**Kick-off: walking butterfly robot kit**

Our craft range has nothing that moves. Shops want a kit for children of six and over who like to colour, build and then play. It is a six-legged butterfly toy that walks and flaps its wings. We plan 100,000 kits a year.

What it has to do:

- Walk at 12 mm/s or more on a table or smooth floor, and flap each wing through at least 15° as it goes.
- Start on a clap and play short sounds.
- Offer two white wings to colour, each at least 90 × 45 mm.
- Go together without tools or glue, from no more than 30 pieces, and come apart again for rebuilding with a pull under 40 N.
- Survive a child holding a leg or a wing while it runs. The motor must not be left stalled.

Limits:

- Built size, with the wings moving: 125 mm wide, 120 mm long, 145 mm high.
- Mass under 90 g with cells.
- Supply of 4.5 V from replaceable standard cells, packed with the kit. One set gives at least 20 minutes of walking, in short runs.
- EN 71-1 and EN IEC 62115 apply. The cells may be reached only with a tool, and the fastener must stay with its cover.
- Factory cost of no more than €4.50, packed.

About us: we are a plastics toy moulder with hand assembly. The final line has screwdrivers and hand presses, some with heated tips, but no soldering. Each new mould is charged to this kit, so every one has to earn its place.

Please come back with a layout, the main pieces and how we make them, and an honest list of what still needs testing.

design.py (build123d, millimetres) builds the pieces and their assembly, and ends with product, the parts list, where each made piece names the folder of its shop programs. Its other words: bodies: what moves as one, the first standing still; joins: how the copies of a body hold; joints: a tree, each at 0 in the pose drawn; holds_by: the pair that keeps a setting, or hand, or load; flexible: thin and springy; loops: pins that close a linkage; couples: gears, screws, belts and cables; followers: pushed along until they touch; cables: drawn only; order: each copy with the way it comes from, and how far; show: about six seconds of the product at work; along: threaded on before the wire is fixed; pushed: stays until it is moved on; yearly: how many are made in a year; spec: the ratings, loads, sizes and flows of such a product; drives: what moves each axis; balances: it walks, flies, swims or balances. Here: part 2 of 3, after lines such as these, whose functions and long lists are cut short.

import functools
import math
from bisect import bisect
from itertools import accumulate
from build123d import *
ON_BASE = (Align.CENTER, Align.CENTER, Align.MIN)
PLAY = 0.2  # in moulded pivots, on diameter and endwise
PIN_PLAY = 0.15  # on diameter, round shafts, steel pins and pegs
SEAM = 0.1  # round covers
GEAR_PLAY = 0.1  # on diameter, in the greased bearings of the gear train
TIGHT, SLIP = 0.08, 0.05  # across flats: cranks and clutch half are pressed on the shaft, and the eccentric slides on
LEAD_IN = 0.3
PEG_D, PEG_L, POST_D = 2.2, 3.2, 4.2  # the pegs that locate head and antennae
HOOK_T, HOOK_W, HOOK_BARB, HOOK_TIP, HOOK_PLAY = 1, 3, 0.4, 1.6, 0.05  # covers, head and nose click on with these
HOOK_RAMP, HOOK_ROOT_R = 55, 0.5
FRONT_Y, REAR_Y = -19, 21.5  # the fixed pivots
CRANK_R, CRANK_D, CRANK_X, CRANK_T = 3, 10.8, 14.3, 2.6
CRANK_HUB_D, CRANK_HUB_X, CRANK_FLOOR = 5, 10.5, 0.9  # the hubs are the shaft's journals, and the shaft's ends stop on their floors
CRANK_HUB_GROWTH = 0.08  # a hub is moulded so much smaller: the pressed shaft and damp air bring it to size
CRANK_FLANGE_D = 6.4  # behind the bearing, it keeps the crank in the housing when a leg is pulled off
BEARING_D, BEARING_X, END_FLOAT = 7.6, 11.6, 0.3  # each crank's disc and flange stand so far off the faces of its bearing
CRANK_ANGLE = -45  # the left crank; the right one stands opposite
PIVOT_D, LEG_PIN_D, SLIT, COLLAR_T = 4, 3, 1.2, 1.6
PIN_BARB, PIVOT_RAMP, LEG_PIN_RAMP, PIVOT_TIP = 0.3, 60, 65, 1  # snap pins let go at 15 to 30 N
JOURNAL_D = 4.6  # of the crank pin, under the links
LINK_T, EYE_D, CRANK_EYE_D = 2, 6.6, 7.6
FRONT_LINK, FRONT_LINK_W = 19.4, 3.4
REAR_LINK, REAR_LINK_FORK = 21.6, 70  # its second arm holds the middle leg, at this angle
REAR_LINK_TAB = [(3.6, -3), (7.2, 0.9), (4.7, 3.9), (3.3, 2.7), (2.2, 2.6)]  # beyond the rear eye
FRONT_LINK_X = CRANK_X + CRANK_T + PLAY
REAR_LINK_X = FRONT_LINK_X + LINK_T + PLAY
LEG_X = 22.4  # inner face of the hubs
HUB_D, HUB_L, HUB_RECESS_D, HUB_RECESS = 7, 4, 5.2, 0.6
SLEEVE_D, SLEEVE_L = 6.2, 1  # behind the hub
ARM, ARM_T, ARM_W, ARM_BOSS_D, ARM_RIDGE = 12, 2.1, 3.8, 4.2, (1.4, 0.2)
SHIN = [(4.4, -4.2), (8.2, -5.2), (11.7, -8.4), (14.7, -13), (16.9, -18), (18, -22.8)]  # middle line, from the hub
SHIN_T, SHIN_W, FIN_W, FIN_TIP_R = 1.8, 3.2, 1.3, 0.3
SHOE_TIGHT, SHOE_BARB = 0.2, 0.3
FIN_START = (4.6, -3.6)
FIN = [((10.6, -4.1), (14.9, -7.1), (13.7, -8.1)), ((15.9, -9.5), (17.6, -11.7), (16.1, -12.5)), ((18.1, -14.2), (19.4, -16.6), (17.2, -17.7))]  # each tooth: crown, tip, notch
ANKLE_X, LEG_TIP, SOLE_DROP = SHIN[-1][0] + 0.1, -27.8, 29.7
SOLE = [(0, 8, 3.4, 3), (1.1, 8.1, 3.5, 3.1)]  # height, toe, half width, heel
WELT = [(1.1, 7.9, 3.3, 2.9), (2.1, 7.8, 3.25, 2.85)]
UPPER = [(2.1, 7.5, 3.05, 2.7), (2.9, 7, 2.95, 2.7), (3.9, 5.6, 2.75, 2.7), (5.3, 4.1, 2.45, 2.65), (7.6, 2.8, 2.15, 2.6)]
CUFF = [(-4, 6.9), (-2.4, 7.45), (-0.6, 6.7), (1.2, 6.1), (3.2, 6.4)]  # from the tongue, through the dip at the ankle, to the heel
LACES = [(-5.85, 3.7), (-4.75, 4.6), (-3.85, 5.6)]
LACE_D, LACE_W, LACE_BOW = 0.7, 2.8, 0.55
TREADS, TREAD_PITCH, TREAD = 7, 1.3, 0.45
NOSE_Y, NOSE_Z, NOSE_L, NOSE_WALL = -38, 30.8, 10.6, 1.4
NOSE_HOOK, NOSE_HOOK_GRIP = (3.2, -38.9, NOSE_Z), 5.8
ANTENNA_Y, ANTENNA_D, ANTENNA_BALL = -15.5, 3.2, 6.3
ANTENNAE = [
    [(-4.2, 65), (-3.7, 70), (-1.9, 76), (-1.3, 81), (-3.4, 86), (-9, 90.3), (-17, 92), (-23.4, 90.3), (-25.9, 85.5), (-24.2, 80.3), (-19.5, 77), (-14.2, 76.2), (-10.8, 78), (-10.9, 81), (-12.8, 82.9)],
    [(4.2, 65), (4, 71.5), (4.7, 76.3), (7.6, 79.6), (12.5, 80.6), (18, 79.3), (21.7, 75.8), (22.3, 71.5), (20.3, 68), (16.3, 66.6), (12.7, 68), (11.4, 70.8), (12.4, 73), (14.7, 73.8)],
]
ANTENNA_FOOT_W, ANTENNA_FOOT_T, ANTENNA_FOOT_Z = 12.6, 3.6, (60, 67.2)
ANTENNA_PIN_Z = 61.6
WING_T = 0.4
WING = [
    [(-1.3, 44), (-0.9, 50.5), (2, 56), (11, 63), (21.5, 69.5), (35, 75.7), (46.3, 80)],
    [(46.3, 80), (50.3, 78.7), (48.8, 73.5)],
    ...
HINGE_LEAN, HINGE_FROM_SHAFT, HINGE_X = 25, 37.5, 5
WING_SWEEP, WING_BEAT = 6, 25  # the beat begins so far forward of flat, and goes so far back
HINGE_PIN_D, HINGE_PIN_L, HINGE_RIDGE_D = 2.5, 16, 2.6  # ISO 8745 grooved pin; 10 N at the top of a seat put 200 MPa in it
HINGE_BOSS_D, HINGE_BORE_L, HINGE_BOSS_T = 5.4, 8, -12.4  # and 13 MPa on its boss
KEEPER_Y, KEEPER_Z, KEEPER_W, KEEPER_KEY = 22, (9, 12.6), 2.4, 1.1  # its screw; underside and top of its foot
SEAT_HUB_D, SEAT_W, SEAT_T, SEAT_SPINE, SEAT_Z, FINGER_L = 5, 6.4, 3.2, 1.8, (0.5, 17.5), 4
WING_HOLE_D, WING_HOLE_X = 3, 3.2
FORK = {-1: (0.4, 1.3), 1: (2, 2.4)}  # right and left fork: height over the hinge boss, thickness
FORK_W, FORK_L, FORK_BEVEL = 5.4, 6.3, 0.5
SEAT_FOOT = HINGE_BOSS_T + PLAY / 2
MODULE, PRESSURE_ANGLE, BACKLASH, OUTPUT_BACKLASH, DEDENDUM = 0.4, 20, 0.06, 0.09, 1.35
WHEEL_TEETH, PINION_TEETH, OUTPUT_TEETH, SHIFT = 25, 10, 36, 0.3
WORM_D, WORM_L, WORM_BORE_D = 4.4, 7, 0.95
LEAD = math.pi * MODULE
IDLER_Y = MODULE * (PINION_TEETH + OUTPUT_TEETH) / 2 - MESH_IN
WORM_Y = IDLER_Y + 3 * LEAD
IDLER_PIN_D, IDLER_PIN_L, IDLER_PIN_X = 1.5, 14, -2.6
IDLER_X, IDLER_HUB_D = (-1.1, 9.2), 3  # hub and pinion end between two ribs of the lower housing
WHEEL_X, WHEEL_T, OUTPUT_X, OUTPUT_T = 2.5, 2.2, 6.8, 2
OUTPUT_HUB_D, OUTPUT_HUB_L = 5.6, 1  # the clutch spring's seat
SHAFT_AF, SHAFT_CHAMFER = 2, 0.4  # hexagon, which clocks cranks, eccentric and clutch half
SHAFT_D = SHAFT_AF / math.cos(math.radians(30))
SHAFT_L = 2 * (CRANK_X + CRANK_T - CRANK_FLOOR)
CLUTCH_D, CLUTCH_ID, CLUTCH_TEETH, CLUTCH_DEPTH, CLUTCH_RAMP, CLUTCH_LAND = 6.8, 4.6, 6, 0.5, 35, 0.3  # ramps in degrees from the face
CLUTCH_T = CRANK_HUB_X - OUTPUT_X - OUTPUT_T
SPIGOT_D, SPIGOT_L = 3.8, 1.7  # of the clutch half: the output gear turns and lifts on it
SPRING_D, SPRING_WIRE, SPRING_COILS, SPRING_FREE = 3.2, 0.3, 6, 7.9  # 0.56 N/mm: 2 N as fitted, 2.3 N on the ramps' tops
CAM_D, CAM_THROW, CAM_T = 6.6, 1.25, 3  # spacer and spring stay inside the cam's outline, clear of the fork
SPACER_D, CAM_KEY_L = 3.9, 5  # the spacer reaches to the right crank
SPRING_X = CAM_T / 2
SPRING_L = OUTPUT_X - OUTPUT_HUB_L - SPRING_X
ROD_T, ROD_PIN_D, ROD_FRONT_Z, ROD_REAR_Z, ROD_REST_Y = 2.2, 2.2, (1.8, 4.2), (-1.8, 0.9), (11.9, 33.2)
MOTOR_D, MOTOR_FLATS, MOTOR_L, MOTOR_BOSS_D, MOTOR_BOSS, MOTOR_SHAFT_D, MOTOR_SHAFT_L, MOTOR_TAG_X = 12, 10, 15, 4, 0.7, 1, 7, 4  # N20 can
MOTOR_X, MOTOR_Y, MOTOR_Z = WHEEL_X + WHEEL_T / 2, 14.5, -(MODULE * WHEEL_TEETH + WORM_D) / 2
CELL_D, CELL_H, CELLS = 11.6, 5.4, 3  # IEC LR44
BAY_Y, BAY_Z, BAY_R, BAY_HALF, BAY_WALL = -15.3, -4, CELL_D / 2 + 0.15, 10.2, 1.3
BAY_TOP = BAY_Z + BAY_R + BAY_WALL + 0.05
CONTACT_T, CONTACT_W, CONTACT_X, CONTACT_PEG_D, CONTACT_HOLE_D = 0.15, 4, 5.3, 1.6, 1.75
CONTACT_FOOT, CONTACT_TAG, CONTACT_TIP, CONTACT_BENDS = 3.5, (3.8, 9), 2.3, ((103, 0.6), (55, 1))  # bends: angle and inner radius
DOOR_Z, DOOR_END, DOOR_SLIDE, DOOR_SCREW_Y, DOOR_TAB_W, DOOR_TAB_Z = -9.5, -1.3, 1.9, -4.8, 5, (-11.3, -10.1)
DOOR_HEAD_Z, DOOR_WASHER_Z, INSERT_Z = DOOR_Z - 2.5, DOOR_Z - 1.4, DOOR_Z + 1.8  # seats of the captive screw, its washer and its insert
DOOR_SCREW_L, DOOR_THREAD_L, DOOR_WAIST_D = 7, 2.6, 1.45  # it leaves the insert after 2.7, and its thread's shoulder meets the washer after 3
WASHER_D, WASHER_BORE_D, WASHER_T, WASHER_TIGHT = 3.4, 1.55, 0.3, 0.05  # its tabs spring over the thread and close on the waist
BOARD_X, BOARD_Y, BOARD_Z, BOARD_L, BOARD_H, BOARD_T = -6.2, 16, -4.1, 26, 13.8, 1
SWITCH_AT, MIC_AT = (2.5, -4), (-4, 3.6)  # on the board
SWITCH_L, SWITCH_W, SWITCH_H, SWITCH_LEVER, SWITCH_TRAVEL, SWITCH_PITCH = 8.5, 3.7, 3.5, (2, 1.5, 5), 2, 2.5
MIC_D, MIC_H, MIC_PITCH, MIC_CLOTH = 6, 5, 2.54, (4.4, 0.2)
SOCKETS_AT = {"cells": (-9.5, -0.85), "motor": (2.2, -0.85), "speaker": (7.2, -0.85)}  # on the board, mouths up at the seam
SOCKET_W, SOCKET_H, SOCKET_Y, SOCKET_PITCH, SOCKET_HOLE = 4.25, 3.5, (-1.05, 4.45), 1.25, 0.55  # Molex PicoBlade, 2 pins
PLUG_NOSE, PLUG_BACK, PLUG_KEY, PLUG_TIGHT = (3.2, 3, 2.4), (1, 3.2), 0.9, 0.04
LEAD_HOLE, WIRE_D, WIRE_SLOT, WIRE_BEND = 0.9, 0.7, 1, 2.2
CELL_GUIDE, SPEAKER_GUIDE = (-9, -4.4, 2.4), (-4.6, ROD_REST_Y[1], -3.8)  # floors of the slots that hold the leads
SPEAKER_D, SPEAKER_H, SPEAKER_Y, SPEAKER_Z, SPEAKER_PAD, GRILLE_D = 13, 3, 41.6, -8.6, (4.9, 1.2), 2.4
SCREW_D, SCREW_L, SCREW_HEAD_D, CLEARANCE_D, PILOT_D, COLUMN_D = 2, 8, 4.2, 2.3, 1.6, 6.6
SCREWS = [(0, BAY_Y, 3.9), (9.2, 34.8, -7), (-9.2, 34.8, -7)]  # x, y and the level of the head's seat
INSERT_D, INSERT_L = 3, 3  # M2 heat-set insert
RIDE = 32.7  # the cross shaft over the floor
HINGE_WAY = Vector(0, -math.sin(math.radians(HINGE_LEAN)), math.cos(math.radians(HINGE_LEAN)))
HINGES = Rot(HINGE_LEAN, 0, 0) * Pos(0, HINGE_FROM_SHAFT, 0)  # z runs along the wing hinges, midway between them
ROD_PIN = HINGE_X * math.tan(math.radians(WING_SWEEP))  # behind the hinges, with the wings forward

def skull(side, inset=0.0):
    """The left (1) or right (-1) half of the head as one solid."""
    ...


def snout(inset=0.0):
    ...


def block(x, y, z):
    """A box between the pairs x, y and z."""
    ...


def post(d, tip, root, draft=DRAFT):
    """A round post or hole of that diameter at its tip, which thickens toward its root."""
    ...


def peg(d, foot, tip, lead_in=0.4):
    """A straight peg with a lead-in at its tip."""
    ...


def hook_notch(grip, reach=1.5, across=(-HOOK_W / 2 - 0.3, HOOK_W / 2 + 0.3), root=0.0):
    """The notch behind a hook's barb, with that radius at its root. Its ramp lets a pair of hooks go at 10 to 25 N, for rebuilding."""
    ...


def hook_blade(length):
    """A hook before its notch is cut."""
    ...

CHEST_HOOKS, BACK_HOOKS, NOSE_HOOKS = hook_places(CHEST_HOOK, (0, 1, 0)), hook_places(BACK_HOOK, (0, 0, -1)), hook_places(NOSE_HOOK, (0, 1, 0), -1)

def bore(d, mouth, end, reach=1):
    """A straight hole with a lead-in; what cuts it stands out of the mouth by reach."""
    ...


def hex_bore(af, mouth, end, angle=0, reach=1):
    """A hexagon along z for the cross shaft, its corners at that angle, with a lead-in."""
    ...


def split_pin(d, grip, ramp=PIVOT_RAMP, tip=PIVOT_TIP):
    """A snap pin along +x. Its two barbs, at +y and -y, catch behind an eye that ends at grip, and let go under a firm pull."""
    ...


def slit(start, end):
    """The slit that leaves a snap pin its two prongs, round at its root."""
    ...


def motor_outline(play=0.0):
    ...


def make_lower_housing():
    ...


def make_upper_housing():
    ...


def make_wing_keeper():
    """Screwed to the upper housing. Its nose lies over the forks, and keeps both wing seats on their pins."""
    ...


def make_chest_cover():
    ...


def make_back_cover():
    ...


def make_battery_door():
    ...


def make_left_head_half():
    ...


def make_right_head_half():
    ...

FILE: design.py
def make_nose():
    """Its hooks face each other, one in each half of the head, and so clip the halves together."""
    with BuildPart() as nose:
        add(snout())
        add([snout(NOSE_WALL), skull(1, -SEAM), skull(-1, -SEAM)], mode=Mode.SUBTRACT)
        dome = snout(NOSE_WALL / 2) + block((-6, 6), (NOSE_Y - 2, NOSE_Y + 2), (NOSE_Z - HOOK_W, NOSE_Z + HOOK_W))
        add([(place * (hook_blade(NOSE_HOOK_GRIP + 4) - hook_notch(NOSE_HOOK_GRIP, root=HOOK_ROOT_R))) & dome for place in NOSE_HOOKS])
    return nose.part


def make_antenna_pair():
    with BuildPart() as pair:
        with BuildSketch(Plane.XY.offset(ANTENNA_FOOT_Z[0])):
            RectangleRounded(ANTENNA_FOOT_W, ANTENNA_FOOT_T, 0.8)
        extrude(amount=ANTENNA_FOOT_Z[1] - ANTENNA_FOOT_Z[0])
        for hand, curl in zip((-1, 1), ANTENNAE):
            with BuildLine(Plane.XZ) as path:
                Spline(*curl)
            with BuildSketch(Plane(path.line @ 0, x_dir=(0, 1, 0), z_dir=path.line % 0)):
                Circle(ANTENNA_D / 2)
            sweep(path=path.line)
            with Locations(path.line @ 1):
                Sphere(ANTENNA_BALL / 2, rotation=(90, 0, 0))
            add(peg(PEG_D, (hand * 4, 0, ANTENNA_PIN_Z), (hand * (ANTENNA_FOOT_W / 2 + PEG_L - 0.4), 0, ANTENNA_PIN_Z)))
    return pair.part


def hub_bore(reach=HUB_L + 1):
    with BuildPart() as hole:
        add(post(PIVOT_D + PLAY, (0, 0, 0), (HUB_L, 0, 0), 0))
        add(post(HUB_RECESS_D, (HUB_L - HUB_RECESS, 0, 0), (reach, 0, 0), 0))
    return hole.part


def hub_lead_in(reach=1):
    return bore(PIVOT_D + PLAY, (-SLEEVE_L, 0, 0), (0, 0, 0), reach)


def shoe_barb():
    """At the leg's tip, and its recess in the shoe."""
    with BuildPart() as barb:
        with BuildSketch(Plane.XZ):
            half = [(SHIN_T / 2 - SHOE_TIGHT, 0.4), (SHIN_T / 2 + SHOE_BARB, 2.2), (SHIN_T / 2 - SHOE_TIGHT, 2.5)]
            Polygon(*half, *[(-x, z) for x, z in half[::-1]], align=None)
        extrude(amount=SHIN_W / 2 - 0.6, both=True)
    return barb.part


def leg(link_x, pin_tip):
    """Hub, arm and shin in one plane; the arm's boss reaches in to the link that lies at link_x."""
    boss, knee = LEG_X - link_x - LINK_T - PLAY / 2, SHIN[0][1]
    middle = Edge.make_spline([Vector(p) for p in SHIN], tangents=[Vector(1, -0.05), Vector(0.1, -1)])
    with BuildPart() as shin:
        with BuildSketch(Plane.XZ) as side:
            with BuildLine():
                outer, inner = (Spline(*[middle @ (k / 8) + Vector(0, 0, way * SHIN_T / 2).cross(middle % (k / 8)) for k in range(9)]) for way in (1, -1))
                Polyline(outer @ 1, (ANKLE_X + SHIN_T / 2, (outer @ 1).Y - 1.5), (ANKLE_X + SHIN_T / 2, LEG_TIP), (ANKLE_X - SHIN_T / 2, LEG_TIP), (ANKLE_X - SHIN_T / 2, (outer @ 1).Y - 1.5), inner @ 1)
                Polyline(outer @ 0, (ARM_T, (outer @ 0).Y), (ARM_T, 0), (0, 0), (0, knee - SHIN_T / 2), inner @ 0)
            make_face()
            fillet(side.vertices().group_by(Axis.X)[0].sort_by(Axis.Y)[0], 1.6)
            fillet(side.vertices().group_by(Axis.Y)[0], 0.6)
        extrude(amount=SHIN_W / 2, both=True)
        fillet([e for face in shin.faces().filter_by(Plane.XZ) for e in face.edges() if e.center().Z < -0.1], 0.4)
    with BuildPart() as fin:
        with BuildSketch(Plane.XZ) as teeth:
            with BuildLine():
                start = FIN_START
                for crown, tip, notch in FIN:
                    ThreePointArc(start, crown, tip)
                    Line(tip, notch)
                    start = notch
                Polyline(start, *SHIN[3:0:-1], FIN_START)
            make_face()
            fillet([teeth.vertices().sort_by_distance(Vector(tip))[0] for _, tip, _ in FIN], FIN_TIP_R)
        extrude(amount=FIN_W / 2, both=True)
    with BuildPart() as hub:
        add(post(HUB_D, (1, 0, 0), (HUB_L, 0, 0), 0))
        fillet(hub.faces().sort_by(Axis.X)[-1].edges(), 0.4)
    with BuildPart() as part:
        with BuildSketch(Plane.YZ) as arm:
            Circle(HUB_D / 2 + 0.2)
            SlotCenterPoint((0, ARM / 2), (0, ARM), ARM_W)
            fillet([v for v in arm.vertices() if 1 < v.Y < HUB_D / 2 + 0.2], 5)
        extrude(amount=ARM_T, dir=(1, 0, 0))
        fillet(part.faces().sort_by(Axis.X)[-1].edges(), 0.45)
        add([hub.part, shin.part, fin.part, Pos(ANKLE_X, 0, LEG_TIP) * shoe_barb()])
        add(post(SLEEVE_D, (0.3, 0, 0), (-SLEEVE_L, 0, 0), 0))
        add(post(ARM_BOSS_D, (0.3, 0, ARM), (-boss, 0, ARM), 0))
        add(block((0.3 - boss, ARM_T - 0.6), (-ARM_RIDGE[0] / 2, ARM_RIDGE[0] / 2), (ARM + 1, ARM + ARM_BOSS_D / 2 + ARM_RIDGE[1])))
        with Locations(Pos(-boss, 0, ARM) * Rot(90, 0, 0) * Rot(0, 0, 180)):
            add(split_pin(LEG_PIN_D, LINK_T + 1.5 * PLAY, LEG_PIN_RAMP, pin_tip))
            add(slit(max(0.05 - boss, -1.4), 6), mode=Mode.SUBTRACT)
        add([hub_bore(), hub_lead_in()], mode=Mode.SUBTRACT)
    return part.part


def make_front_leg():
    return leg(FRONT_LINK_X, 1.5)


def make_hind_leg():
    return leg(REAR_LINK_X, 2.5)


def make_shoe():
    with BuildPart() as lace:
        with BuildLine() as bow:
            ThreePointArc((-LACE_W / 2, LACE_BOW), (0, 0), (LACE_W / 2, LACE_BOW))
        with BuildSketch(Plane(bow.line @ 0, x_dir=(0, 0, 1), z_dir=bow.line % 0)):
            Circle(LACE_D / 2)
        sweep(path=bow.line)
        fillet([e for face in lace.faces().filter_by(GeomType.PLANE) for e in face.edges()], LACE_D / 2 - 0.05)
    with BuildPart() as shoe:
        for rows in (SOLE, WELT, UPPER):
            for z, toe, half, heel in rows:
                with BuildSketch(Plane.XY.offset(z)):
                    with BuildLine():
                        left = [(0.72 * half, 0.72 * heel), (0.95 * half, 0), (half, -0.45 * toe), (0.72 * half, -0.86 * toe)]
                        Spline((0, heel), *left, (0, -toe), *[(-x, y) for x, y in left[::-1]], periodic=True)
                    make_face()
            loft()
        top = UPPER[-1][0] + 1
        with BuildSketch(Plane.YZ):
            with BuildLine():
                Spline(*CUFF)
                Polyline(CUFF[-1], (CUFF[-1][0], top), (CUFF[0][0], top), CUFF[0])
            make_face()
        extrude(amount=5, both=True, mode=Mode.SUBTRACT)
        with Locations(*[(0, y, z) for y, z in LACES]):
            add(lace.part)
        with BuildSketch(Plane.YZ):
            with Locations((-2.4, 0)):
                with GridLocations(TREAD_PITCH, 0, TREADS, 1):
                    Polygon((-TREAD, -0.2), (TREAD, -0.2), (0, TREAD), align=None)
        extrude(amount=5, both=True, mode=Mode.SUBTRACT)
        with BuildSketch(Plane.XY.offset(SOLE_DROP + LEG_TIP)):  # the socket stretches over the leg's tip
            RectangleRounded(SHIN_T - SHOE_TIGHT, SHIN_W - SHOE_TIGHT, 0.3)
        extrude(amount=top, mode=Mode.SUBTRACT)
        add(Pos(0, 0, SOLE_DROP + LEG_TIP) * shoe_barb(), mode=Mode.SUBTRACT)
    return shoe.part


def make_front_link():
    with BuildPart() as link:
        with BuildSketch(Plane.YZ) as outline:
            Circle(CRANK_EYE_D / 2)
            Rectangle(FRONT_LINK, FRONT_LINK_W, align=(Align.MIN, Align.CENTER))
            with Locations((FRONT_LINK, 0)):
                Circle(EYE_D / 2)
            fillet([v for v in outline.vertices() if 1 < v.X < FRONT_LINK - 1 and abs(v.Y) > 1], 2)
            Circle((JOURNAL_D + PLAY) / 2, mode=Mode.SUBTRACT)
            with Locations((FRONT_LINK, 0)):
                Circle((LEG_PIN_D + PLAY) / 2, mode=Mode.SUBTRACT)
        extrude(amount=LINK_T / 2, both=True)
        fillet([e for face in link.faces().filter_by(Plane.YZ) for e in face.outer_wire().edges()], 0.3)
    return link.part


def make_left_rear_link():
    """A fork on the crank pin: its long arm rocks the rear leg, its short arm holds the middle leg."""
    middle = Vector(ARM, 0).rotate(Axis.Z, REAR_LINK_FORK)
    low, high = -2, 3.3
    tab = [(REAR_LINK + along, across) for along, across in REAR_LINK_TAB]
    with BuildPart() as link:
        with BuildSketch(Plane.YZ):
            Circle(CRANK_EYE_D / 2)
            Polygon((0, low), (REAR_LINK, low), (REAR_LINK + 1, -3), *tab, (REAR_LINK, high), (0, high), align=None)
            with Locations(Rot(0, 0, REAR_LINK_FORK)):
                Rectangle(ARM, 5.6, align=(Align.MIN, Align.CENTER))
            with Locations(middle, (REAR_LINK, 0)):
                Circle(EYE_D / 2 + 0.1)
            with Locations(middle, (REAR_LINK, 0)):
                Circle((LEG_PIN_D + PLAY) / 2, mode=Mode.SUBTRACT)
            with Locations(middle * 0.56):
                Circle(1.3, mode=Mode.SUBTRACT)
            with Locations((9.6, 0.6), (15.6, 0.6)):
                SlotOverall(4.8, 1.8, mode=Mode.SUBTRACT)
        extrude(amount=LINK_T)
        with BuildSketch(Plane.YZ):  # stiffening rib, and the ledge of the tab
            with Locations((13.4, high - 0.7)):
                SlotOverall(10.4, 1.4)
            Polygon(*tab[1:4], Vector(tab[1]) + Vector(tab[3]) - Vector(tab[2]), align=None)
        extrude(amount=1.6, dir=(-1, 0, 0))
        add(post(JOURNAL_D + PLAY, (-2, 0, 0), (5, 0, 0), 0), mode=Mode.SUBTRACT)
    return link.part


def make_right_rear_link():
    with BuildPart() as link:
        add(make_left_rear_link())
        mirror(about=Plane.YZ, mode=Mode.REPLACE)
    return link.part


def crank_bore(reach=1):
    """Its corners point along the arm, so that two like cranks stand opposite."""
    return Plane.YZ.location * hex_bore(SHAFT_AF - TIGHT, CRANK_HUB_X - CRANK_X, CRANK_T - CRANK_FLOOR, reach=reach)


def make_crank():
    grip, journal = LEG_X + HUB_L - HUB_RECESS + PLAY / 2 - CRANK_X - CRANK_T, 2 * (LINK_T + PLAY)
    with BuildPart() as crank:
        add(post(CRANK_D, (0, 0, 0), (CRANK_T, 0, 0), 0))
        fillet(crank.edges().filter_by(GeomType.CIRCLE), 0.3)
        add(post(CRANK_HUB_D - CRANK_HUB_GROWTH, (CRANK_HUB_X - CRANK_X, 0, 0), (0, 0, 0), 0))
        add(peg(CRANK_FLANGE_D, (CRANK_HUB_X - CRANK_X, 0, 0), (BEARING_X - END_FLOAT - CRANK_X, 0, 0), 0.15))
        with Locations((CRANK_T, CRANK_R, 0)):
            add(split_pin(PIVOT_D, grip))
            add(peg(JOURNAL_D, (-0.5, 0, 0), (journal, 0, 0), 0.15))
            add(slit(journal - 0.9, grip + 3), mode=Mode.SUBTRACT)
        add(crank_bore(), mode=Mode.SUBTRACT)
    return crank.part


def gear_outline(teeth, shift=0.0, thinned=BACKLASH, first=0.0):
    """Involute teeth, the first at that angle."""
    pressure, pitch = math.radians(PRESSURE_ANGLE), MODULE * teeth / 2
    base, tip, root = pitch * math.cos(pressure), pitch + MODULE * (1 + shift), pitch - MODULE * (DEDENDUM - shift)
    low = max(base, root)

    def flank(r, tooth, way):
        roll = math.acos(min(base / r, 1))
        half = (LEAD / 2 + 2 * shift * MODULE * math.tan(pressure) - thinned) / (2 * pitch) + math.tan(pressure) - pressure - math.tan(roll) + roll
        angle = math.radians(first) + 2 * math.pi * tooth / teeth + way * half
        return r * math.cos(angle), r * math.sin(angle)

    with BuildSketch() as outline:
        with BuildLine():
            for k in range(teeth):
                for way in (-1, 1):
                    ThreePointArc(*[flank(r, k, way) for r in (low, (low + tip) / 2, tip)])
                    if root < low:
                        Line(flank(root, k, way), flank(low, k, way))
                Line(flank(tip, k, -1), flank(tip, k, 1))
                Line(flank(root, k, 1), flank(root, k + 1, -1))
        make_face()
    return outline.sketch


def worm_bore(reach=1):
    """The motor's shaft stops on its floor."""
    return bore(WORM_BORE_D, (0, 0, 0), (0, 0, WORM_Y - MOTOR_Y + MOTOR_SHAFT_L), reach)


def make_worm():
    r, slope = WORM_D / 2, math.tan(math.radians(PRESSURE_ANGLE))
    with BuildPart() as worm:
        Cylinder(r + MODULE, WORM_L, align=ON_BASE)
        with BuildSketch(Plane.XZ) as gap:
            Polygon(*[(r + h * MODULE, way * (LEAD / 4 + BACKLASH / 4 + h * MODULE * slope)) for h, way in ((-1.25, -1), (1.2, -1), (1.2, 1), (-1.25, 1))], align=None)
        groove = sweep(gap.sketch, Helix(LEAD, LEAD, r, mode=Mode.PRIVATE), is_frenet=True, mode=Mode.PRIVATE)
        for turn in range(-1, math.ceil(WORM_L / LEAD) + 1):
            add(groove.moved(Pos(0, 0, turn * LEAD)), mode=Mode.SUBTRACT)
        add(worm_bore(), mode=Mode.SUBTRACT)
    return worm.part


def make_compound_gear():
    """The pinion's teeth keep their full thickness, for a tip land of 0.15; the output gear gives all the backlash."""
    hub, end = (x - WHEEL_X for x in IDLER_X)
    with BuildPart() as gear:
        extrude(gear_outline(WHEEL_TEETH, first=-90), WHEEL_T, dir=(0, 0, 1))
        extrude(gear_outline(PINION_TEETH, SHIFT, 0, 180 / PINION_TEETH), end, dir=(0, 0, 1))
        add(post(IDLER_HUB_D, (0, 0, hub), (0, 0, 0)))
        add(bore(IDLER_PIN_D + GEAR_PLAY, (0, 0, end), (0, 0, hub)), mode=Mode.SUBTRACT)
    return gear.part


def face_teeth(inner, outer, angle=0):
    """The ring of ramps that lets the clutch slip, between two diameters, standing on z = 0."""
    land = CLUTCH_LAND / 2
    half = CLUTCH_DEPTH / math.tan(math.radians(CLUTCH_RAMP)) + land
    with BuildPart() as teeth:
        with BuildSketch(Plane.YZ.offset(inner / 2 - 0.3)):
            Polygon((-half, 0), (half, 0), (land, CLUTCH_DEPTH), (-land, CLUTCH_DEPTH), align=None)
        tooth = extrude(amount=(outer - inner) / 2 + 0.5, mode=Mode.PRIVATE)
        with PolarLocations(0, CLUTCH_TEETH, angle):
            add(tooth)
        Cylinder(outer / 2, 3 * CLUTCH_DEPTH, mode=Mode.INTERSECT)
        Cylinder(inner / 2, 3 * CLUTCH_DEPTH, mode=Mode.SUBTRACT)
    return teeth.part

def make_output_gear():
    with BuildPart() as gear:
        extrude(gear_outline(OUTPUT_TEETH, -SHIFT, OUTPUT_BACKLASH), OUTPUT_T, dir=(0, 0, 1))
        add(post(OUTPUT_HUB_D, (0, 0, -OUTPUT_HUB_L), (0, 0, 0)))
        with Locations((0, 0, OUTPUT_T)):
            add(face_teeth(CLUTCH_ID, CLUTCH_D - PLAY, CRANK_ANGLE))
        add(bore(SPIGOT_D + GEAR_PLAY, (0, 0, OUTPUT_T), (0, 0, OUTPUT_T - SPIGOT_L - PLAY)), mode=Mode.SUBTRACT)
        add(post(SHAFT_D + PLAY, (0, 0, -OUTPUT_HUB_L), (0, 0, OUTPUT_T), 0), mode=Mode.SUBTRACT)
    return gear.part


def make_clutch_half():
    """Its pockets run out past both ends of the gear's ramps. The left crank pushes it on in one stroke, and backs it up."""
    with BuildPart() as clutch:
        Cylinder(CLUTCH_D / 2, CLUTCH_T, align=ON_BASE)
        add(face_teeth(SPIGOT_D, CLUTCH_D + 1), mode=Mode.SUBTRACT)
        add(peg(SPIGOT_D, (0, 0, 0), (0, 0, -SPIGOT_L), 0.1))
        add(hex_bore(SHAFT_AF + SLIP, -SPIGOT_L, CLUTCH_DEPTH), mode=Mode.SUBTRACT)
        with BuildSketch():  # only the disc grips the shaft
            RegularPolygon((SHAFT_AF - TIGHT) / 2, 6, major_radius=False)
        extrude(amount=CLUTCH_T, mode=Mode.SUBTRACT)
    return clutch.part


def make_wing_eccentric():
    """The clutch spring sits on the cam's face, and holds the spacer against the right crank's hub."""
    key = SPRING_X - CAM_KEY_L
    with BuildPart() as eccentric:
        with Locations((CAM_THROW, 0, 0)):
            Cylinder(CAM_D / 2, CAM_T)
        add(post(SPACER_D, (0, 0, -CRANK_HUB_X), (0, 0, -CAM_T / 2), 0.5))
        add(post(SHAFT_D + PIN_PLAY, (0, 0, key), (0, 0, -CRANK_HUB_X), 0.5), mode=Mode.SUBTRACT)
        with BuildSketch(Plane.XY.offset(key)):
            RegularPolygon((SHAFT_AF + SLIP) / 2, 6, major_radius=False, rotation=CRANK_ANGLE)
        extrude(amount=CAM_KEY_L, mode=Mode.SUBTRACT)
        add(post(SHAFT_AF - 0.1, (0, 0, key + 1.5 * LEAD_IN), (0, 0, key), 30), mode=Mode.SUBTRACT)
    return eccentric.part


def make_clutch_spring():
    with BuildPart() as spring:
        Cylinder(SPRING_D / 2, SPRING_L, align=ON_BASE)
        Hole(SPRING_D / 2 - SPRING_WIRE)
    return spring.part


def make_cross_shaft():
    with BuildPart() as shaft:
        Cylinder(SHAFT_D / 2 + 0.05, SHAFT_L)
        chamfer(shaft.edges().filter_by(GeomType.CIRCLE), SHAFT_CHAMFER)
        with BuildSketch():
            RegularPolygon(SHAFT_AF / 2, 6, major_radius=False)
        extrude(amount=SHAFT_L, both=True, mode=Mode.INTERSECT)
    return shaft.part


def make_push_rod():
    """A fork over the eccentric, and a pin that works both wing seats."""
    jaw, prong, bridge = CAM_D / 2 + PLAY / 2, 2, 1.6
    arch = CAM_D / 2 + CAM_THROW + 0.3
    front, rear = CAM_THROW - jaw, CAM_THROW + jaw
    pin_top = (HINGES * Pos(0, ROD_PIN, HINGE_BOSS_T + FORK[1][0] + 1.2)).position
    pin_foot = pin_top - HINGE_WAY * ((pin_top.Z - sum(ROD_REAR_Z) / 2) / HINGE_WAY.Z)
    end, dip = pin_foot.Y + 1.9, (ROD_REST_Y[0] + 2 * CAM_THROW + 1.2, IDLER_Y + 15)
    horn = [tuple((HINGES * Pos(0, ROD_PIN + way * 1.7, HINGE_BOSS_T - 1.3)).position)[1:] for way in (1, -1)]  # braces the pin up to the forks
    with BuildPart() as rod:
        with BuildSketch(Plane.YZ) as outline:
            Polygon(
                (front - prong, -2), (front, -2), (front, arch), (rear, arch), (rear, -2), (rear + prong, -2), (rear + prong, ROD_FRONT_Z[0]),
                (dip[0], ROD_FRONT_Z[0]), (dip[1], ROD_REAR_Z[0]), (end, ROD_REAR_Z[0]), (end, ROD_REAR_Z[1]), *horn, (horn[1][0] - 0.6, ROD_REAR_Z[1]), (dip[1], ROD_REAR_Z[1]),
                (dip[0], ROD_FRONT_Z[1]), (rear + prong, ROD_FRONT_Z[1]), (rear + prong, arch + bridge), (front - prong, arch + bridge), align=None,
            )
            fillet(outline.vertices(), 0.5)
        extrude(amount=ROD_T / 2, both=True)
        add(peg(ROD_PIN_D - 0.02, pin_foot, pin_top, 0.25))
    return rod.part


def seat_bore(reach=1):
    return bore(HINGE_PIN_D + PIN_PLAY, (0, 0, SEAT_FOOT), (0, 0, SEAT_Z[0] - 3), reach)


def fork_slot(hand, low, high, reach=FORK_L + 1):
    half = ROD_PIN_D / 2 + PLAY / 2
    return block((-hand * reach, -hand * (HINGE_X - 1.7)), (-half, half), (low, high))


def seat_fingers(hand):
    """Two behind the wing and one in front of it: x, y and z of each."""
    x, gap, (low, high) = (hand * (SEAT_SPINE - SEAT_W / 2), hand * SEAT_W / 2), WING_T / 2 + 0.05, SEAT_Z
    front, behind = (-SEAT_T / 2, -gap), (gap, SEAT_T / 2)
    return [(x, behind, (low, low + FINGER_L)), (x, front, (low + FINGER_L + 1.2, high - FINGER_L - 1.2)), (x, behind, (high - FINGER_L, high))]


def wing_seat(hand):
    """Along its hinge: a fork, the hub, and a blade whose staggered fingers take the wing."""
    level, thick = HINGE_BOSS_T + FORK[hand][0], FORK[hand][1]
    catch = WING_HOLE_X - WING_HOLE_D / 2 + 0.1
    with BuildPart() as barb:  # clicks into the wing's hole
        with BuildSketch(Plane.XY.offset(sum(SEAT_Z) / 2)):
            Polygon((hand * catch, -1), (hand * catch, 0.15), (hand * (catch + 0.4), 0.15), (hand * SEAT_W / 2, -WING_T / 2 - 0.05), (hand * SEAT_W / 2, -1), align=None)
        extrude(amount=WING_HOLE_D, both=True)
        add(post(WING_HOLE_D - PLAY, (hand * WING_HOLE_X, -2, sum(SEAT_Z) / 2), (hand * WING_HOLE_X, 2, sum(SEAT_Z) / 2), 0), mode=Mode.INTERSECT)
    with BuildPart() as seat:
        with BuildSketch(Plane.XY.offset(level)) as fork:
            Polygon((0, -SEAT_HUB_D / 2 + 0.3), (-hand * 3, -FORK_W / 2), (-hand * FORK_L, -FORK_W / 2), (-hand * FORK_L, FORK_W / 2), (-hand * 3, FORK_W / 2), (0, SEAT_HUB_D / 2 - 0.3), align=None)
            fillet(fork.vertices().sort_by_distance((0, 0, 0))[2:], 0.8)
        extrude(amount=thick, dir=(0, 0, 1))
        if hand > 0:  # the upper fork passes under the back cover
            chamfer(seat.faces().sort_by(Axis.Z)[-1].edges(), FORK_BEVEL)
        add(post(SEAT_HUB_D, (0, 0, SEAT_FOOT), (0, 0, SEAT_Z[0] - 1), 0))
        add(block((-SEAT_W / 2, SEAT_W / 2), (-SEAT_T / 2, SEAT_T / 2), (SEAT_Z[0] - 2, SEAT_Z[0] - 0.1)))
        add(block((-hand * SEAT_W / 2, hand * (SEAT_SPINE - SEAT_W / 2)), (-SEAT_T / 2, SEAT_T / 2), (SEAT_Z[0] - 1, SEAT_Z[1])))
        for x, y, z in seat_fingers(hand):
            add(block(x, y, (z[0] - 0.2 * (z[0] == SEAT_Z[0]), z[1])))
        add(barb.part)
        add([seat_bore(), fork_slot(hand, level - 1, level + thick + 1)], mode=Mode.SUBTRACT)
    return seat.part


def make_left_wing_seat():
    return wing_seat(1)


def make_right_wing_seat():
    return wing_seat(-1)


def make_wing():
    with BuildPart() as wing:
        with BuildSketch(Plane.XY.offset(-WING_T / 2)):
            with BuildLine():
                for run in WING:
                    ThreePointArc(*run) if len(run) == 3 else Spline(*run)
                Polyline(WING[-1][-1], (WING[0][0][0], SEAT_Z[0]), WING[0][0])
            make_face()
            with Locations((WING_HOLE_X, sum(SEAT_Z) / 2)):
                Circle(WING_HOLE_D / 2, mode=Mode.SUBTRACT)
        extrude(amount=WING_T, dir=(0, 0, 1))
    return wing.part


def contact_leaf():
    """The straight between the contact's two bends, such that its knee lies on the cell."""
    (down, r1), (_, r2) = ((math.radians(a), r + CONTACT_T / 2) for a, r in CONTACT_BENDS)
    knee = CELLS * CELL_H / 2 - CONTACT_X + CONTACT_T / 2
    return (CONTACT_FOOT + r1 * math.sin(down) - r2 * (1 - math.sin(down)) - knee) / -math.cos(down)


def make_cell_contact():
    (down, r1), (back, r2) = CONTACT_BENDS
    with BuildPart() as contact:
        with BuildSketch(Plane.XZ):
            with BuildLine():
                foot = Line((0, CONTACT_T / 2), (CONTACT_FOOT, CONTACT_T / 2))
                corner = JernArc(foot @ 1, foot % 1, r1 + CONTACT_T / 2, -down)
                leaf = PolarLine(corner @ 1, contact_leaf(), -down)
                knee = JernArc(leaf @ 1, leaf % 1, r2 + CONTACT_T / 2, back)
                PolarLine(knee @ 1, CONTACT_TIP, back - down)
            trace(line_width=CONTACT_T)
        extrude(amount=CONTACT_W / 2, both=True)
        with BuildSketch():  # solder tags
            RectangleRounded(*CONTACT_TAG, 0.5)
        extrude(amount=CONTACT_T)
        Hole(CONTACT_HOLE_D / 2, depth=1)
    return contact.part


def socket_pins(name):
    x, y = SOCKETS_AT[name]
    return [(x + way * SOCKET_PITCH / 2, y) for way in (-1, 1)]


def board_holes():
    """Diameter and places, for each piece that is soldered in."""
    x, y = SWITCH_AT
    switch = [(x + k * SWITCH_PITCH, y) for k in (-1, 0, 1)]
    mic = [(MIC_AT[0] + way * MIC_PITCH / 2, MIC_AT[1]) for way in (-1, 1)]
    return {"switch": (LEAD_HOLE, switch), "microphone": (LEAD_HOLE, mic), **{name: (SOCKET_HOLE, socket_pins(name)) for name in SOCKETS_AT}}


def make_circuit_board():
    with BuildPart() as board:
        with BuildSketch():
            Rectangle(BOARD_L, BOARD_H)
            for d, places in board_holes().values():
                with Locations(*places):
                    Circle(d / 2, mode=Mode.SUBTRACT)
        extrude(amount=BOARD_T)
    return board.part


def make_plug():
    """As it sits in its socket; the rib on its nose lets it in one way round only."""
    (width, length, high), mouth, middle = PLUG_NOSE, SOCKET_Y[1], SOCKET_H / 2
    with BuildPart() as plug:
        add(block((-width / 2, width / 2), (mouth - length, mouth), (middle - high / 2, middle + high / 2)))
        chamfer(plug.faces().sort_by(Axis.Y)[0].edges(), LEAD_IN)
        add(block((-PLUG_KEY / 2, PLUG_KEY / 2), (mouth - length + 1, mouth), (middle, middle + PLUG_BACK[1] / 2)))
        add(block((-SOCKET_W / 2, SOCKET_W / 2), (mouth, mouth + PLUG_BACK[0]), (middle - PLUG_BACK[1] / 2, middle + PLUG_BACK[1] / 2)))
    return plug.part


def make_socket():
    (width, length, high), mouth, middle = PLUG_NOSE, SOCKET_Y[1], SOCKET_H / 2
    with BuildPart() as socket:
        add(block((-SOCKET_W / 2, SOCKET_W / 2), SOCKET_Y, (0, SOCKET_H)))
        add(block(((PLUG_TIGHT - width) / 2, (width - PLUG_TIGHT) / 2), (mouth - length - 0.1, mouth), (middle - high / 2, middle + high / 2)), mode=Mode.SUBTRACT)
        add(block((-PLUG_KEY / 2 - 0.05, PLUG_KEY / 2 + 0.05), (mouth - length + 0.9, mouth), (middle, SOCKET_H)), mode=Mode.SUBTRACT)
        with GridLocations(SOCKET_PITCH, 0, 2, 1):
            Cylinder(0.16, 3.8)
    return socket.part


def make_motor():
    with BuildPart() as motor:
        extrude(motor_outline(), -MOTOR_L)
        fillet(motor.faces().sort_by(Axis.Z)[-1].edges(), 0.4)
        add(post(MOTOR_BOSS_D, (0, 0, MOTOR_BOSS), (0, 0, -MOTOR_L - MOTOR_BOSS), 0))
        with Locations((MOTOR_TAG_X, 0, -MOTOR_L - 0.9), (-MOTOR_TAG_X, 0, -MOTOR_L - 0.9)):
            Box(0.3, 1.4, 1.8)
        add(post(MOTOR_SHAFT_D + 0.04, (0, 0, 2), (0, 0, -4), 0), mode=Mode.SUBTRACT)
    return motor.part


def make_motor_shaft():
    with BuildPart() as shaft:
        add(peg(MOTOR_SHAFT_D, (0, 0, -3.9), (0, 0, MOTOR_SHAFT_L), 0.15))
    return shaft.part


def make_cell():
    with BuildPart() as cell:
        Cylinder(CELL_D / 2, CELL_H - 0.5, align=ON_BASE)
        fillet(cell.edges().filter_by(GeomType.CIRCLE), 0.4)
        Cylinder(CELL_D / 2 - 1.3, CELL_H, align=ON_BASE)
    return cell.part


def make_switch_body():
    with BuildPart() as body:
        Box(SWITCH_L, SWITCH_H, SWITCH_W, align=ON_BASE)
        with Locations((0, -SWITCH_H / 2, SWITCH_W / 2)):
            Box(SWITCH_LEVER[0] + SWITCH_TRAVEL + 0.2, 2, SWITCH_LEVER[1] + 0.2, mode=Mode.SUBTRACT)
        with GridLocations(SWITCH_PITCH, 0, 3, 1):
            Box(0.6, 0.4, 4.2)
    return body.part


def make_switch_lever():
    with BuildPart() as lever:
        with Locations((0, 0.95 - SWITCH_H / 2, SWITCH_W / 2)):
            Box(SWITCH_LEVER[0], SWITCH_LEVER[2] + 0.95, SWITCH_LEVER[1], align=(Align.CENTER, Align.MAX, Align.CENTER))
    return lever.part


def make_microphone():
    with BuildPart() as capsule:
        Cylinder(MIC_D / 2, MIC_H, align=ON_BASE)
        fillet(capsule.edges().sort_by(Axis.Z)[-1], 0.3)
        Cylinder(MIC_CLOTH[0] / 2, MIC_H + MIC_CLOTH[1], align=ON_BASE)
        with GridLocations(MIC_PITCH, 0, 2, 1):
            Cylinder(0.2, 4)
    return capsule.part


def make_loudspeaker():
    r = SPEAKER_D / 2
    with BuildPart() as speaker:  # the sound leaves downward
        with BuildSketch(Plane.XZ):
            Polygon((0, 0.3), (r / 2, 0.9), (r - 1.2, 0.4), (r - 1.2, 0), (r, 0), (r, 1.6), (r / 2 + 0.3, 1.6), (r / 2 + 0.3, SPEAKER_H), (0, SPEAKER_H), align=None)
        revolve(axis=Axis.Z)
        with Locations(*[(-SPEAKER_PAD[0], way * SPEAKER_PAD[1], 1.6) for way in (1, -1)]):
            Cylinder(0.6, 0.4, align=ON_BASE)  # solder pads
    return speaker.part


def dowel(d, length):
    with BuildPart() as pin:
        Cylinder(d / 2, length, align=ON_BASE)
        chamfer(pin.edges().filter_by(GeomType.CIRCLE), d / 10)
    return pin.part


def make_gear_pin():
    return dowel(IDLER_PIN_D, IDLER_PIN_L)


def make_hinge_pin():
    with BuildPart() as pin:
        with BuildSketch():  # the ridges that its grooves throw up over half its length
            RegularPolygon(HINGE_RIDGE_D / 2, 3)
        extrude(amount=HINGE_PIN_L / 2)
        add(peg(HINGE_RIDGE_D + 0.02, (0, 0, HINGE_PIN_L), (0, 0, 0), 0.25), mode=Mode.INTERSECT)
        add(dowel(HINGE_PIN_D, HINGE_PIN_L))
    return pin.part


def pan_screw(length, head_d, head_h, point):
    with BuildPart() as screw:
        with BuildSketch(Plane.XZ):
            Polygon((0, -length), (point[0] / 2, -length), (SCREW_D / 2, point[1] - length), (SCREW_D / 2, 0), (head_d / 2, 0), (head_d / 2, 0.55 * head_h), (0.33 * head_d, head_h), (0, head_h), align=None)
        revolve(axis=Axis.Z)
        with Locations((0, 0, head_h)):  # cross recess
            Box(2, 0.5, 2, mode=Mode.SUBTRACT)
            Box(0.5, 2, 2, mode=Mode.SUBTRACT)
    return screw.part


def make_housing_screw():
    return pan_screw(SCREW_L, 3.8, 1.66, (0.4, 1.6))


def make_door_screw():
    """Captive: only its tip is threaded."""
    with BuildPart() as screw:
        add(pan_screw(DOOR_SCREW_L, 4, 1.6, (1.5, 0.25)))
        with BuildSketch():
            Circle(SCREW_D)
            Circle(DOOR_WAIST_D / 2, mode=Mode.SUBTRACT)
        extrude(amount=DOOR_THREAD_L - DOOR_SCREW_L, mode=Mode.SUBTRACT)
    return screw.part


def make_door_insert():
    with BuildPart() as insert:
        with BuildSketch():
            Circle(INSERT_D / 2)
            Circle(SCREW_D / 2, mode=Mode.SUBTRACT)
        extrude(amount=-INSERT_L)
    return insert.part


def make_retaining_washer():
    with BuildPart() as washer:
        with BuildSketch():
            Circle(WASHER_D / 2)
            Circle(WASHER_BORE_D / 2, mode=Mode.SUBTRACT)
            with PolarLocations(SCREW_D / 2 - 0.1, 3):
                Rectangle(0.7, 0.4, mode=Mode.SUBTRACT)
        extrude(amount=WASHER_T)
    return washer.part


def upper_joint(pivot_y, crank_pin, link):
    """Where a link from the crank pin meets the arm of the leg on that pivot."""
    pivot = Vector(0, pivot_y, 0)
    apart = (crank_pin - pivot).length
    way = (crank_pin - pivot) / apart
    along = (apart**2 + ARM**2 - link**2) / (2 * apart)
    return pivot + way * along + Vector(math.copysign(1, way.Y), 0, 0).cross(way) * math.sqrt(ARM**2 - along**2)


def heading(start, end):
    return math.degrees(math.atan2((end - start).Z, (end - start).Y))


class Side:
    """The places of the linkage on the left (1) or right (-1), with the left crank at that angle."""

    def __init__(self, hand, angle=CRANK_ANGLE):
        self.hand = hand
        self.pin = Vector(0, hand * CRANK_R, 0).rotate(Axis.X, angle)
        self.front_eye, self.rear_eye = upper_joint(FRONT_Y, self.pin, FRONT_LINK), upper_joint(REAR_Y, self.pin, REAR_LINK)
        self.front, self.rear = Vector(0, FRONT_Y, 0), Vector(0, REAR_Y, 0)
        self.leans = {"front": heading(self.front, self.front_eye) - 90, "rear": heading(self.rear, self.rear_eye) - 90}
        flip = Rot(0, 0, 90 - 90 * hand)
        self.crank = self.place(CRANK_X, Vector(), angle) * flip
        self.front_link = self.place(FRONT_LINK_X + LINK_T / 2, self.pin, heading(self.pin, self.front_eye))
        self.rear_link = self.place(REAR_LINK_X, self.pin, heading(self.pin, self.rear_eye))
        hubs = [
            self.place(LEG_X, self.front, self.leans["front"]),
            self.place(LEG_X, self.pin, heading(self.pin, self.rear_eye) + REAR_LINK_FORK - 90),
            self.place(LEG_X, self.rear, self.leans["rear"]),
        ]
        self.legs = [hub * flip for hub in hubs]
        self.shoes = [hub * Pos(hand * ANKLE_X, 0, -SOLE_DROP) for hub in hubs]
        self.hinge = BODY * HINGES * Pos(hand * HINGE_X, 0, 0)
        self.seat = self.hinge * Rot(0, 0, -hand * WING_SWEEP)
        self.wing = self.seat * flip * Rot(90, 0, 0)

    def place(self, x, point, angle):
        return BODY * Pos(self.hand * x, point.Y, point.Z) * Rot(angle, 0, 0)

    def at(self, x, point):
        return list(self.place(x, point, 0).position)

    def swing(self, leg):
        """How far the front or rear leg rocks each way in one turn of the crank."""
        leans = [Side(self.hand, angle).leans[leg] - self.leans[leg] for angle in range(0, 360, 5)]
        return [round(min(leans), 1), round(max(leans), 1)]


BODY = Pos(0, 0, RIDE)
LEFT, RIGHT = Side(1), Side(-1)
SHAFT = BODY * Plane.YZ.location  # z runs along the cross shaft
IDLER = BODY * Pos(0, IDLER_Y, 0) * Plane.YZ.location
MOTOR = BODY * Pos(MOTOR_X, MOTOR_Y, MOTOR_Z) * Rot(90, 0, 0)
WORM = BODY * Pos(MOTOR_X, WORM_Y, MOTOR_Z) * Rot(90, 0, 90)
BOARD = BODY * Pos(BOARD_X, BOARD_Y, BOARD_Z) * Plane.YZ.location
SWITCH = BOARD * Pos(*SWITCH_AT) * Rot(0, 180, 0)
SOCKETS = [BOARD * Pos(*place) * Rot(0, 180, 0) for place in SOCKETS_AT.values()]
UPSIDE_DOWN = Rot(180, 0, 0)

if __name__ == "__main__":
    front_leg, hind_leg, shoe, front_link, crank = make_front_leg(), make_hind_leg(), make_shoe(), make_front_link(), make_crank()
    wing, hinge_pin, cell, contact, screw = make_wing(), make_hinge_pin(), make_cell(), make_cell_contact(), make_housing_screw()
    socket, plug = make_socket(), make_plug()
    assembly = Compound(children=[
        BODY * make_lower_housing(),  # Lower housing-1
        BODY * make_upper_housing(),  # Upper housing-1
        BODY * make_chest_cover(),  # Chest cover-1
        BODY * make_back_cover(),  # Back cover-1
        BODY * make_left_head_half(),  # Left head half-1
        BODY * make_right_head_half(),  # Right head half-1
        BODY * make_nose(),  # Nose-1
        BODY * Pos(0, ANTENNA_Y, 0) * make_antenna_pair(),  # Antenna pair-1
        *[side.legs[0] * front_leg for side in (LEFT, RIGHT)],  # Front leg
        *[place * hind_leg for side in (LEFT, RIGHT) for place in side.legs[1:]],  # Hind leg
        *[place * shoe for side in (LEFT, RIGHT) for place in side.shoes],  # Shoe
        *[side.front_link * front_link for side in (LEFT, RIGHT)],  # Front link
        LEFT.rear_link * make_left_rear_link(),  # Left rear link-1
        RIGHT.rear_link * make_right_rear_link(),  # Right rear link-1
        *[side.crank * crank for side in (LEFT, RIGHT)],  # Crank
        *[side.wing * wing for side in (LEFT, RIGHT)],  # Wing
        LEFT.seat * make_left_wing_seat(),  # Left wing seat-1
        RIGHT.seat * make_right_wing_seat(),  # Right wing seat-1
        *[side.hinge * Pos(0, 0, HINGE_BOSS_T - HINGE_BORE_L) * hinge_pin for side in (LEFT, RIGHT)],  # Hinge pin
        BODY * make_wing_keeper(),  # Wing keeper-1
        BODY * make_push_rod(),  # Push rod-1
        SHAFT * Rot(0, 0, CRANK_ANGLE) * make_cross_shaft(),  # Cross shaft-1
        SHAFT * make_wing_eccentric(),  # Wing eccentric-1
        SHAFT * Pos(0, 0, SPRING_X) * make_clutch_spring(),  # Clutch spring-1
        SHAFT * Pos(0, 0, OUTPUT_X) * make_output_gear(),  # Output gear-1
        SHAFT * Pos(0, 0, OUTPUT_X + OUTPUT_T) * Rot(0, 0, CRANK_ANGLE) * make_clutch_half(),  # Clutch half-1
        IDLER * Pos(0, 0, WHEEL_X) * make_compound_gear(),  # Compound gear-1
        IDLER * Pos(0, 0, IDLER_PIN_X) * make_gear_pin(),  # Gear pin-1
        WORM * make_worm(),  # Worm-1
        MOTOR * make_motor(),  # Motor-1
        MOTOR * make_motor_shaft(),  # Motor shaft-1
        BOARD * make_circuit_board(),  # Circuit board-1
        SWITCH * make_switch_body(),  # Switch body-1
        SWITCH * Pos(-SWITCH_TRAVEL / 2, 0, 0) * make_switch_lever(),  # Switch lever-1
        BOARD * Pos(*MIC_AT) * UPSIDE_DOWN * make_microphone(),  # Microphone-1
        *[place * socket for place in SOCKETS],  # Socket
        *[place * plug for place in SOCKETS],  # Plug
        BODY * Pos(0, SPEAKER_Y, SPEAKER_Z) * make_loudspeaker(),  # Loudspeaker-1
        *[BODY * Pos((k - CELLS / 2) * CELL_H, BAY_Y, BAY_Z) * Rot(0, 90, 0) * cell for k in range(CELLS)],  # Cell
        *[BODY * Pos(hand * CONTACT_X, BAY_Y, BAY_TOP) * Rot(0, 0, 90 - 90 * hand) * contact for hand in (1, -1)],  # Cell contact
        BODY * make_battery_door(),  # Battery door-1
        BODY * Pos(0, DOOR_SCREW_Y, DOOR_HEAD_Z) * UPSIDE_DOWN * make_door_screw(),  # Door screw-1
        BODY * Pos(0, DOOR_SCREW_Y, DOOR_WASHER_Z) * make_retaining_washer(),  # Retaining washer-1
        BODY * Pos(0, DOOR_SCREW_Y, INSERT_Z + INSERT_L) * make_door_insert(),  # Door insert-1
        BODY * Pos(*SCREWS[0]) * UPSIDE_DOWN * screw,  # Housing screw-1
        BODY * Pos(*SCREWS[1]) * UPSIDE_DOWN * screw,  # Housing screw-2
        BODY * Pos(*SCREWS[2]) * UPSIDE_DOWN * screw,  # Housing screw-3
        BODY * Pos(0, KEEPER_Y, KEEPER_Z[1]) * screw,  # Housing screw-4
    ])


def at(x, y, z):
    """A point of the body, in the product's frame."""
    return [x, y, z + RIDE]


def wire_start(socket, pin):
    """Where a lead leaves the back of its plug."""
    x, y = socket_pins(socket)[pin]
    return Vector(BOARD_X - SOCKET_H / 2, BOARD_Y + x, BOARD_Z + y + SOCKET_Y[1] + PLUG_BACK[0])


def lead(colour, socket, pin, way, arrives):
    """A wire that rises from its plug, and runs through the points of its way to a terminal."""
    points = [wire_start(socket, pin), *map(Vector, way)]
    headings = [(0, 0, 1), *(((b - a).normalized() + (c - b).normalized()).normalized() for a, b, c in zip(points, points[1:], points[2:])), arrives]
    return {"d": WIRE_D, "finish": f"{colour} plastic", "through": [["frame", at(*p), list(h)] for p, h in zip(points, headings)]}


def slack_loop(socket, pin, level):
    """Over toward the wall, down it, and round to the tail at that level."""
    x, y, z = wire_start(socket, pin)
    r, steps = WIRE_BEND, [math.radians(a) for a in range(0, 181, 30)]
    over = [(x - r + r * math.cos(a), y, z + r * math.sin(a)) for a in steps[1:]]
    return [*over, *[(x - 2 * r, y + r - r * math.cos(a), level + r - r * math.sin(a)) for a in steps[:4]], (x - 2 * r + 0.1, y + r + 1, level)]


def speaker_way(level):
    """Round the board's end, and straight through the slot beside the push rod."""
    (x, y, _), r = SPEAKER_GUIDE, WIRE_BEND + 0.1
    corner = [(x - r + r * math.sin(a), y - 0.8 - r * math.cos(a), level) for a in map(math.radians, range(0, 91, 30))]
    return [(-11.4, 29, level), (-9.4, 30, level), *corner, (x, y + 0.6, level - 0.2)]


def made(folder, material, finish, **more):
    return {"folder": folder, "material": material, "finish": finish, **more}


X, Y, Z, DOWN = [1, 0, 0], [0, 1, 0], [0, 0, 1], [0, 0, -1]
WHITE, PINK, LIME, STEEL = "#f6f6f6 plastic", "#ec1f8f plastic", "#a8d420 plastic", "nickel"
MOTOR_NAME = "DC motor FF-N20 3 to 6 V, 12000 rpm at 6 V, 17 ohm, 12 x 10 x 15, knurled shaft 1"
SWITCH_NAME = "slide switch SPDT 0.5 A, 8.5 x 3.7, 2 mm travel, lever 5, right angle"
# The motor gives 4.5 mN m an ampere, less 0.015 A idle, and the gears pass 32% of it. On new, part-used and nearly spent cells
# (4.5, 4.05 and 3.75 V behind 12, 15 and 18 ohm) it would stall at 17, 13 and 11 mN m on the cranks. Walking takes 3, and 5 at most.
WALK_TORQUE = 0.005  # N m
CLUTCH_TORQUE = 0.0095  # N m, at which the ramps ride over with friction 0.15 on them, the teeth and the spring's seat; 0.007 to 0.012 with 0.1 to 0.2
RATIO = OUTPUT_TEETH / PINION_TEETH
ROD_STROKE = 2 * CAM_THROW
TAG_Y, TAG_Z = BAY_Y + CONTACT_TAG[1] / 2 - 1, BAY_TOP + CONTACT_T + WIRE_D / 2
MOTOR_TAG_Y = MOTOR_Y + MOTOR_L + 1.3
SIDES = [("left", LEFT, 1), ("right", RIGHT, 2)]

product = {
    "name": "Walking butterfly robot kit",
    "yearly": 100000,
    "pieces": {
        "Lower housing": made("lower_housing", "ABS", WHITE, set=True),
        "Upper housing": made("upper_housing", "ABS", WHITE),
        "Chest cover": made("chest_cover", "ABS", WHITE),
        "Back cover": made("back_cover", "ABS", WHITE),
        "Battery door": made("battery_door", "ABS", WHITE),
        "Left head half": made("left_head_half", "ABS", WHITE),
        "Right head half": made("right_head_half", "ABS", WHITE),
        "Nose": made("nose", "ABS", PINK),
        "Antenna pair": made("antenna_pair", "TPU", PINK),
        "Front leg": made("front_leg", "PP", LIME),
        "Hind leg": made("hind_leg", "PP", LIME),
        "Shoe": made("shoe", "TPE", PINK),
        "Front link": made("front_link", "acetal (POM)", WHITE),
        "Left rear link": made("left_rear_link", "acetal (POM)", WHITE),
        "Right rear link": made("right_rear_link", "acetal (POM)", WHITE),
        "Crank": made("crank", "PA6", WHITE),
        "Wing": made("wing", "PET", WHITE, flexible=True),
        "Left wing seat": made("left_wing_seat", "PA6", WHITE),
        "Right wing seat": made("right_wing_seat", "PA6", WHITE),
        "Wing keeper": made("wing_keeper", "acetal (POM)", WHITE),
        "Push rod": made("push_rod", "acetal (POM)", WHITE),
        "Wing eccentric": made("wing_eccentric", "PA6", WHITE),
        "Worm": made("worm", "acetal (POM)", WHITE),
        "Compound gear": made("compound_gear", "PA6", WHITE),
        "Output gear": made("output_gear", "acetal (POM)", WHITE),
        "Clutch half": made("clutch_half", "PA6", WHITE),
        "Clutch spring": made("clutch_spring", "spring steel", "spring steel"),
        "Cross shaft": made("cross_shaft", "cold-heading steel C10C", STEEL),
        "Cell contact": made("cell_contact", "stainless spring steel 301", STEEL, flexible=True),
        "Circuit board": made("circuit_board", "FR4", "green"),
        "Gear pin": {"bought": f"ISO2338 {IDLER_PIN_D}x{IDLER_PIN_L}"},
        "Hinge pin": {"bought": f"grooved pin ISO 8745, {HINGE_PIN_D} x {HINGE_PIN_L}", "material": "steel", "finish": "zinc steel", "grams": 0.61},
        "Housing screw": {"bought": f"TAPPING {SCREW_D}x{SCREW_L}"},
        "Door screw": {
            "bought": f"captive pan head screw M{SCREW_D} x {DOOR_SCREW_L}, cross recess, waisted shank", "material": "steel", "finish": "zinc steel", "grams": 0.24,
            "threads": [{"male": True, "d": SCREW_D, "pitch": 0.4, "from": [0, 0, DOOR_THREAD_L - DOOR_SCREW_L], "to": [0, 0, -DOOR_SCREW_L]}],
        },
        "Door insert": {"bought": f"INSERT M{SCREW_D}x{INSERT_L}"},
        "Retaining washer": {"bought": f"retaining washer for captive screws M{SCREW_D}, {WASHER_D} x {WASHER_T}", "material": "spring steel", "finish": "steel", "grams": 0.02, "flexible": True},
        "Motor": {"bought": MOTOR_NAME, "material": "steel", "finish": "zinc steel", "grams": 5.4},
        "Motor shaft": {"bought": MOTOR_NAME, "material": "steel", "finish": "steel", "grams": 0.06},
        "Cell": {"bought": "LR44 alkaline button cell 1.5 V", "material": "steel", "finish": STEEL, "grams": 2},
        "Switch body": {"bought": SWITCH_NAME, "material": "steel", "finish": STEEL, "grams": 0.24},
        "Switch lever": {"bought": SWITCH_NAME, "material": "acetal (POM)", "finish": "black plastic", "grams": 0.04},
        "Microphone": {"bought": "electret microphone capsule 6 x 5, pins at 2.54", "material": "aluminium", "finish": "aluminium", "grams": 0.36},
        "Socket": {"bought": "board socket Molex PicoBlade 53048-0210, 2 pins at 1.25, right angle, 1 A", "material": "PA6", "finish": WHITE, "grams": 0.07},
        "Plug": {"bought": "keyed plug Molex PicoBlade 51021-0200 on two crimped leads, 1 A", "material": "PA6", "finish": WHITE, "grams": 0.04},
        "Loudspeaker": {"bought": "loudspeaker 13 mm 32 ohm 0.25 W", "material": "steel", "finish": "black plastic", "grams": 1.1},
    },
    "bodies": {
        "frame": ["Lower housing-1"],
        "crank": ["Cross shaft-1", "Crank-1", "Crank-2", "Wing eccentric-1", "Clutch spring-1", "Output gear-1", "Clutch half-1"],  # the gear is free on the clutch half, and turns on it when the clutch slips
        "idler": ["Compound gear-1"],
        "rotor": ["Worm-1", "Motor shaft-1"],
        "push rod": ["Push rod-1"],
        "switch": ["Switch lever-1"],
        **{body: copies for name, side, n in SIDES for body, copies in {
            f"{name} front leg": [f"Front leg-{n}", f"Shoe-{3 * n - 2}"],
            f"{name} middle leg": [f"{name.title()} rear link-1", f"Hind leg-{2 * n - 1}", f"Shoe-{3 * n - 1}"],
            f"{name} rear leg": [f"Hind leg-{2 * n}", f"Shoe-{3 * n}"],
            f"{name} front link": [f"Front link-{n}"],
            f"{name} wing": [f"{name.title()} wing seat-1", f"Wing-{n}"],
        }.items()},
    },
    "joins": [
        ["Worm-1", "Motor shaft-1", "press"],
        *[[copy, "Cross shaft-1", "press"] for copy in ("Crank-1", "Crank-2", "Clutch half-1")],
        *[[copy, "Upper housing-1", "press"] for copy in ("Hinge pin-1", "Hinge pin-2")],
        *[[copy, "Upper housing-1", "snap"] for copy in ("Chest cover-1", "Back cover-1")],
        ["Door insert-1", "Lower housing-1", "press"],  # it is melted in
        ["Retaining washer-1", "Battery door-1", "press"],
        *[["Lower housing-1", copy, "stake"] for copy in ("Cell contact-1", "Cell contact-2")],
        ["Right head half-1", "Left head half-1", "snap"],
        *[["Nose-1", copy, "snap"] for copy in ("Left head half-1", "Right head half-1")],
        ["Loudspeaker-1", "Lower housing-1", "glue"],
        *[[copy, "Circuit board-1", "solder"] for copy in ("Switch body-1", "Microphone-1", "Socket-1", "Socket-2", "Socket-3")],
        *[[f"Plug-{k}", f"Socket-{k}", "press"] for k in (1, 2, 3)],
        *[join for name, side, n in SIDES for join in (
            [f"Shoe-{3 * n - 2}", f"Front leg-{n}", "snap"],
            [f"Shoe-{3 * n - 1}", f"Hind leg-{2 * n - 1}", "snap"],
            [f"Shoe-{3 * n}", f"Hind leg-{2 * n}", "snap"],
            [f"Front leg-{n}", "Upper housing-1", "snap"],
            [f"Front leg-{n}", f"Front link-{n}", "snap"],
            [f"Hind leg-{2 * n - 1}", f"Crank-{n}", "snap"],
            [f"Hind leg-{2 * n - 1}", f"{name.title()} rear link-1", "snap"],
            [f"Hind leg-{2 * n}", "Upper housing-1", "snap"],
            [f"Hind leg-{2 * n}", f"{name.title()} rear link-1", "snap"],  # it rocks in the eye, as the other snap pins do
            [f"Wing-{n}", f"{name.title()} wing seat-1", "snap"],
        )],
    ],
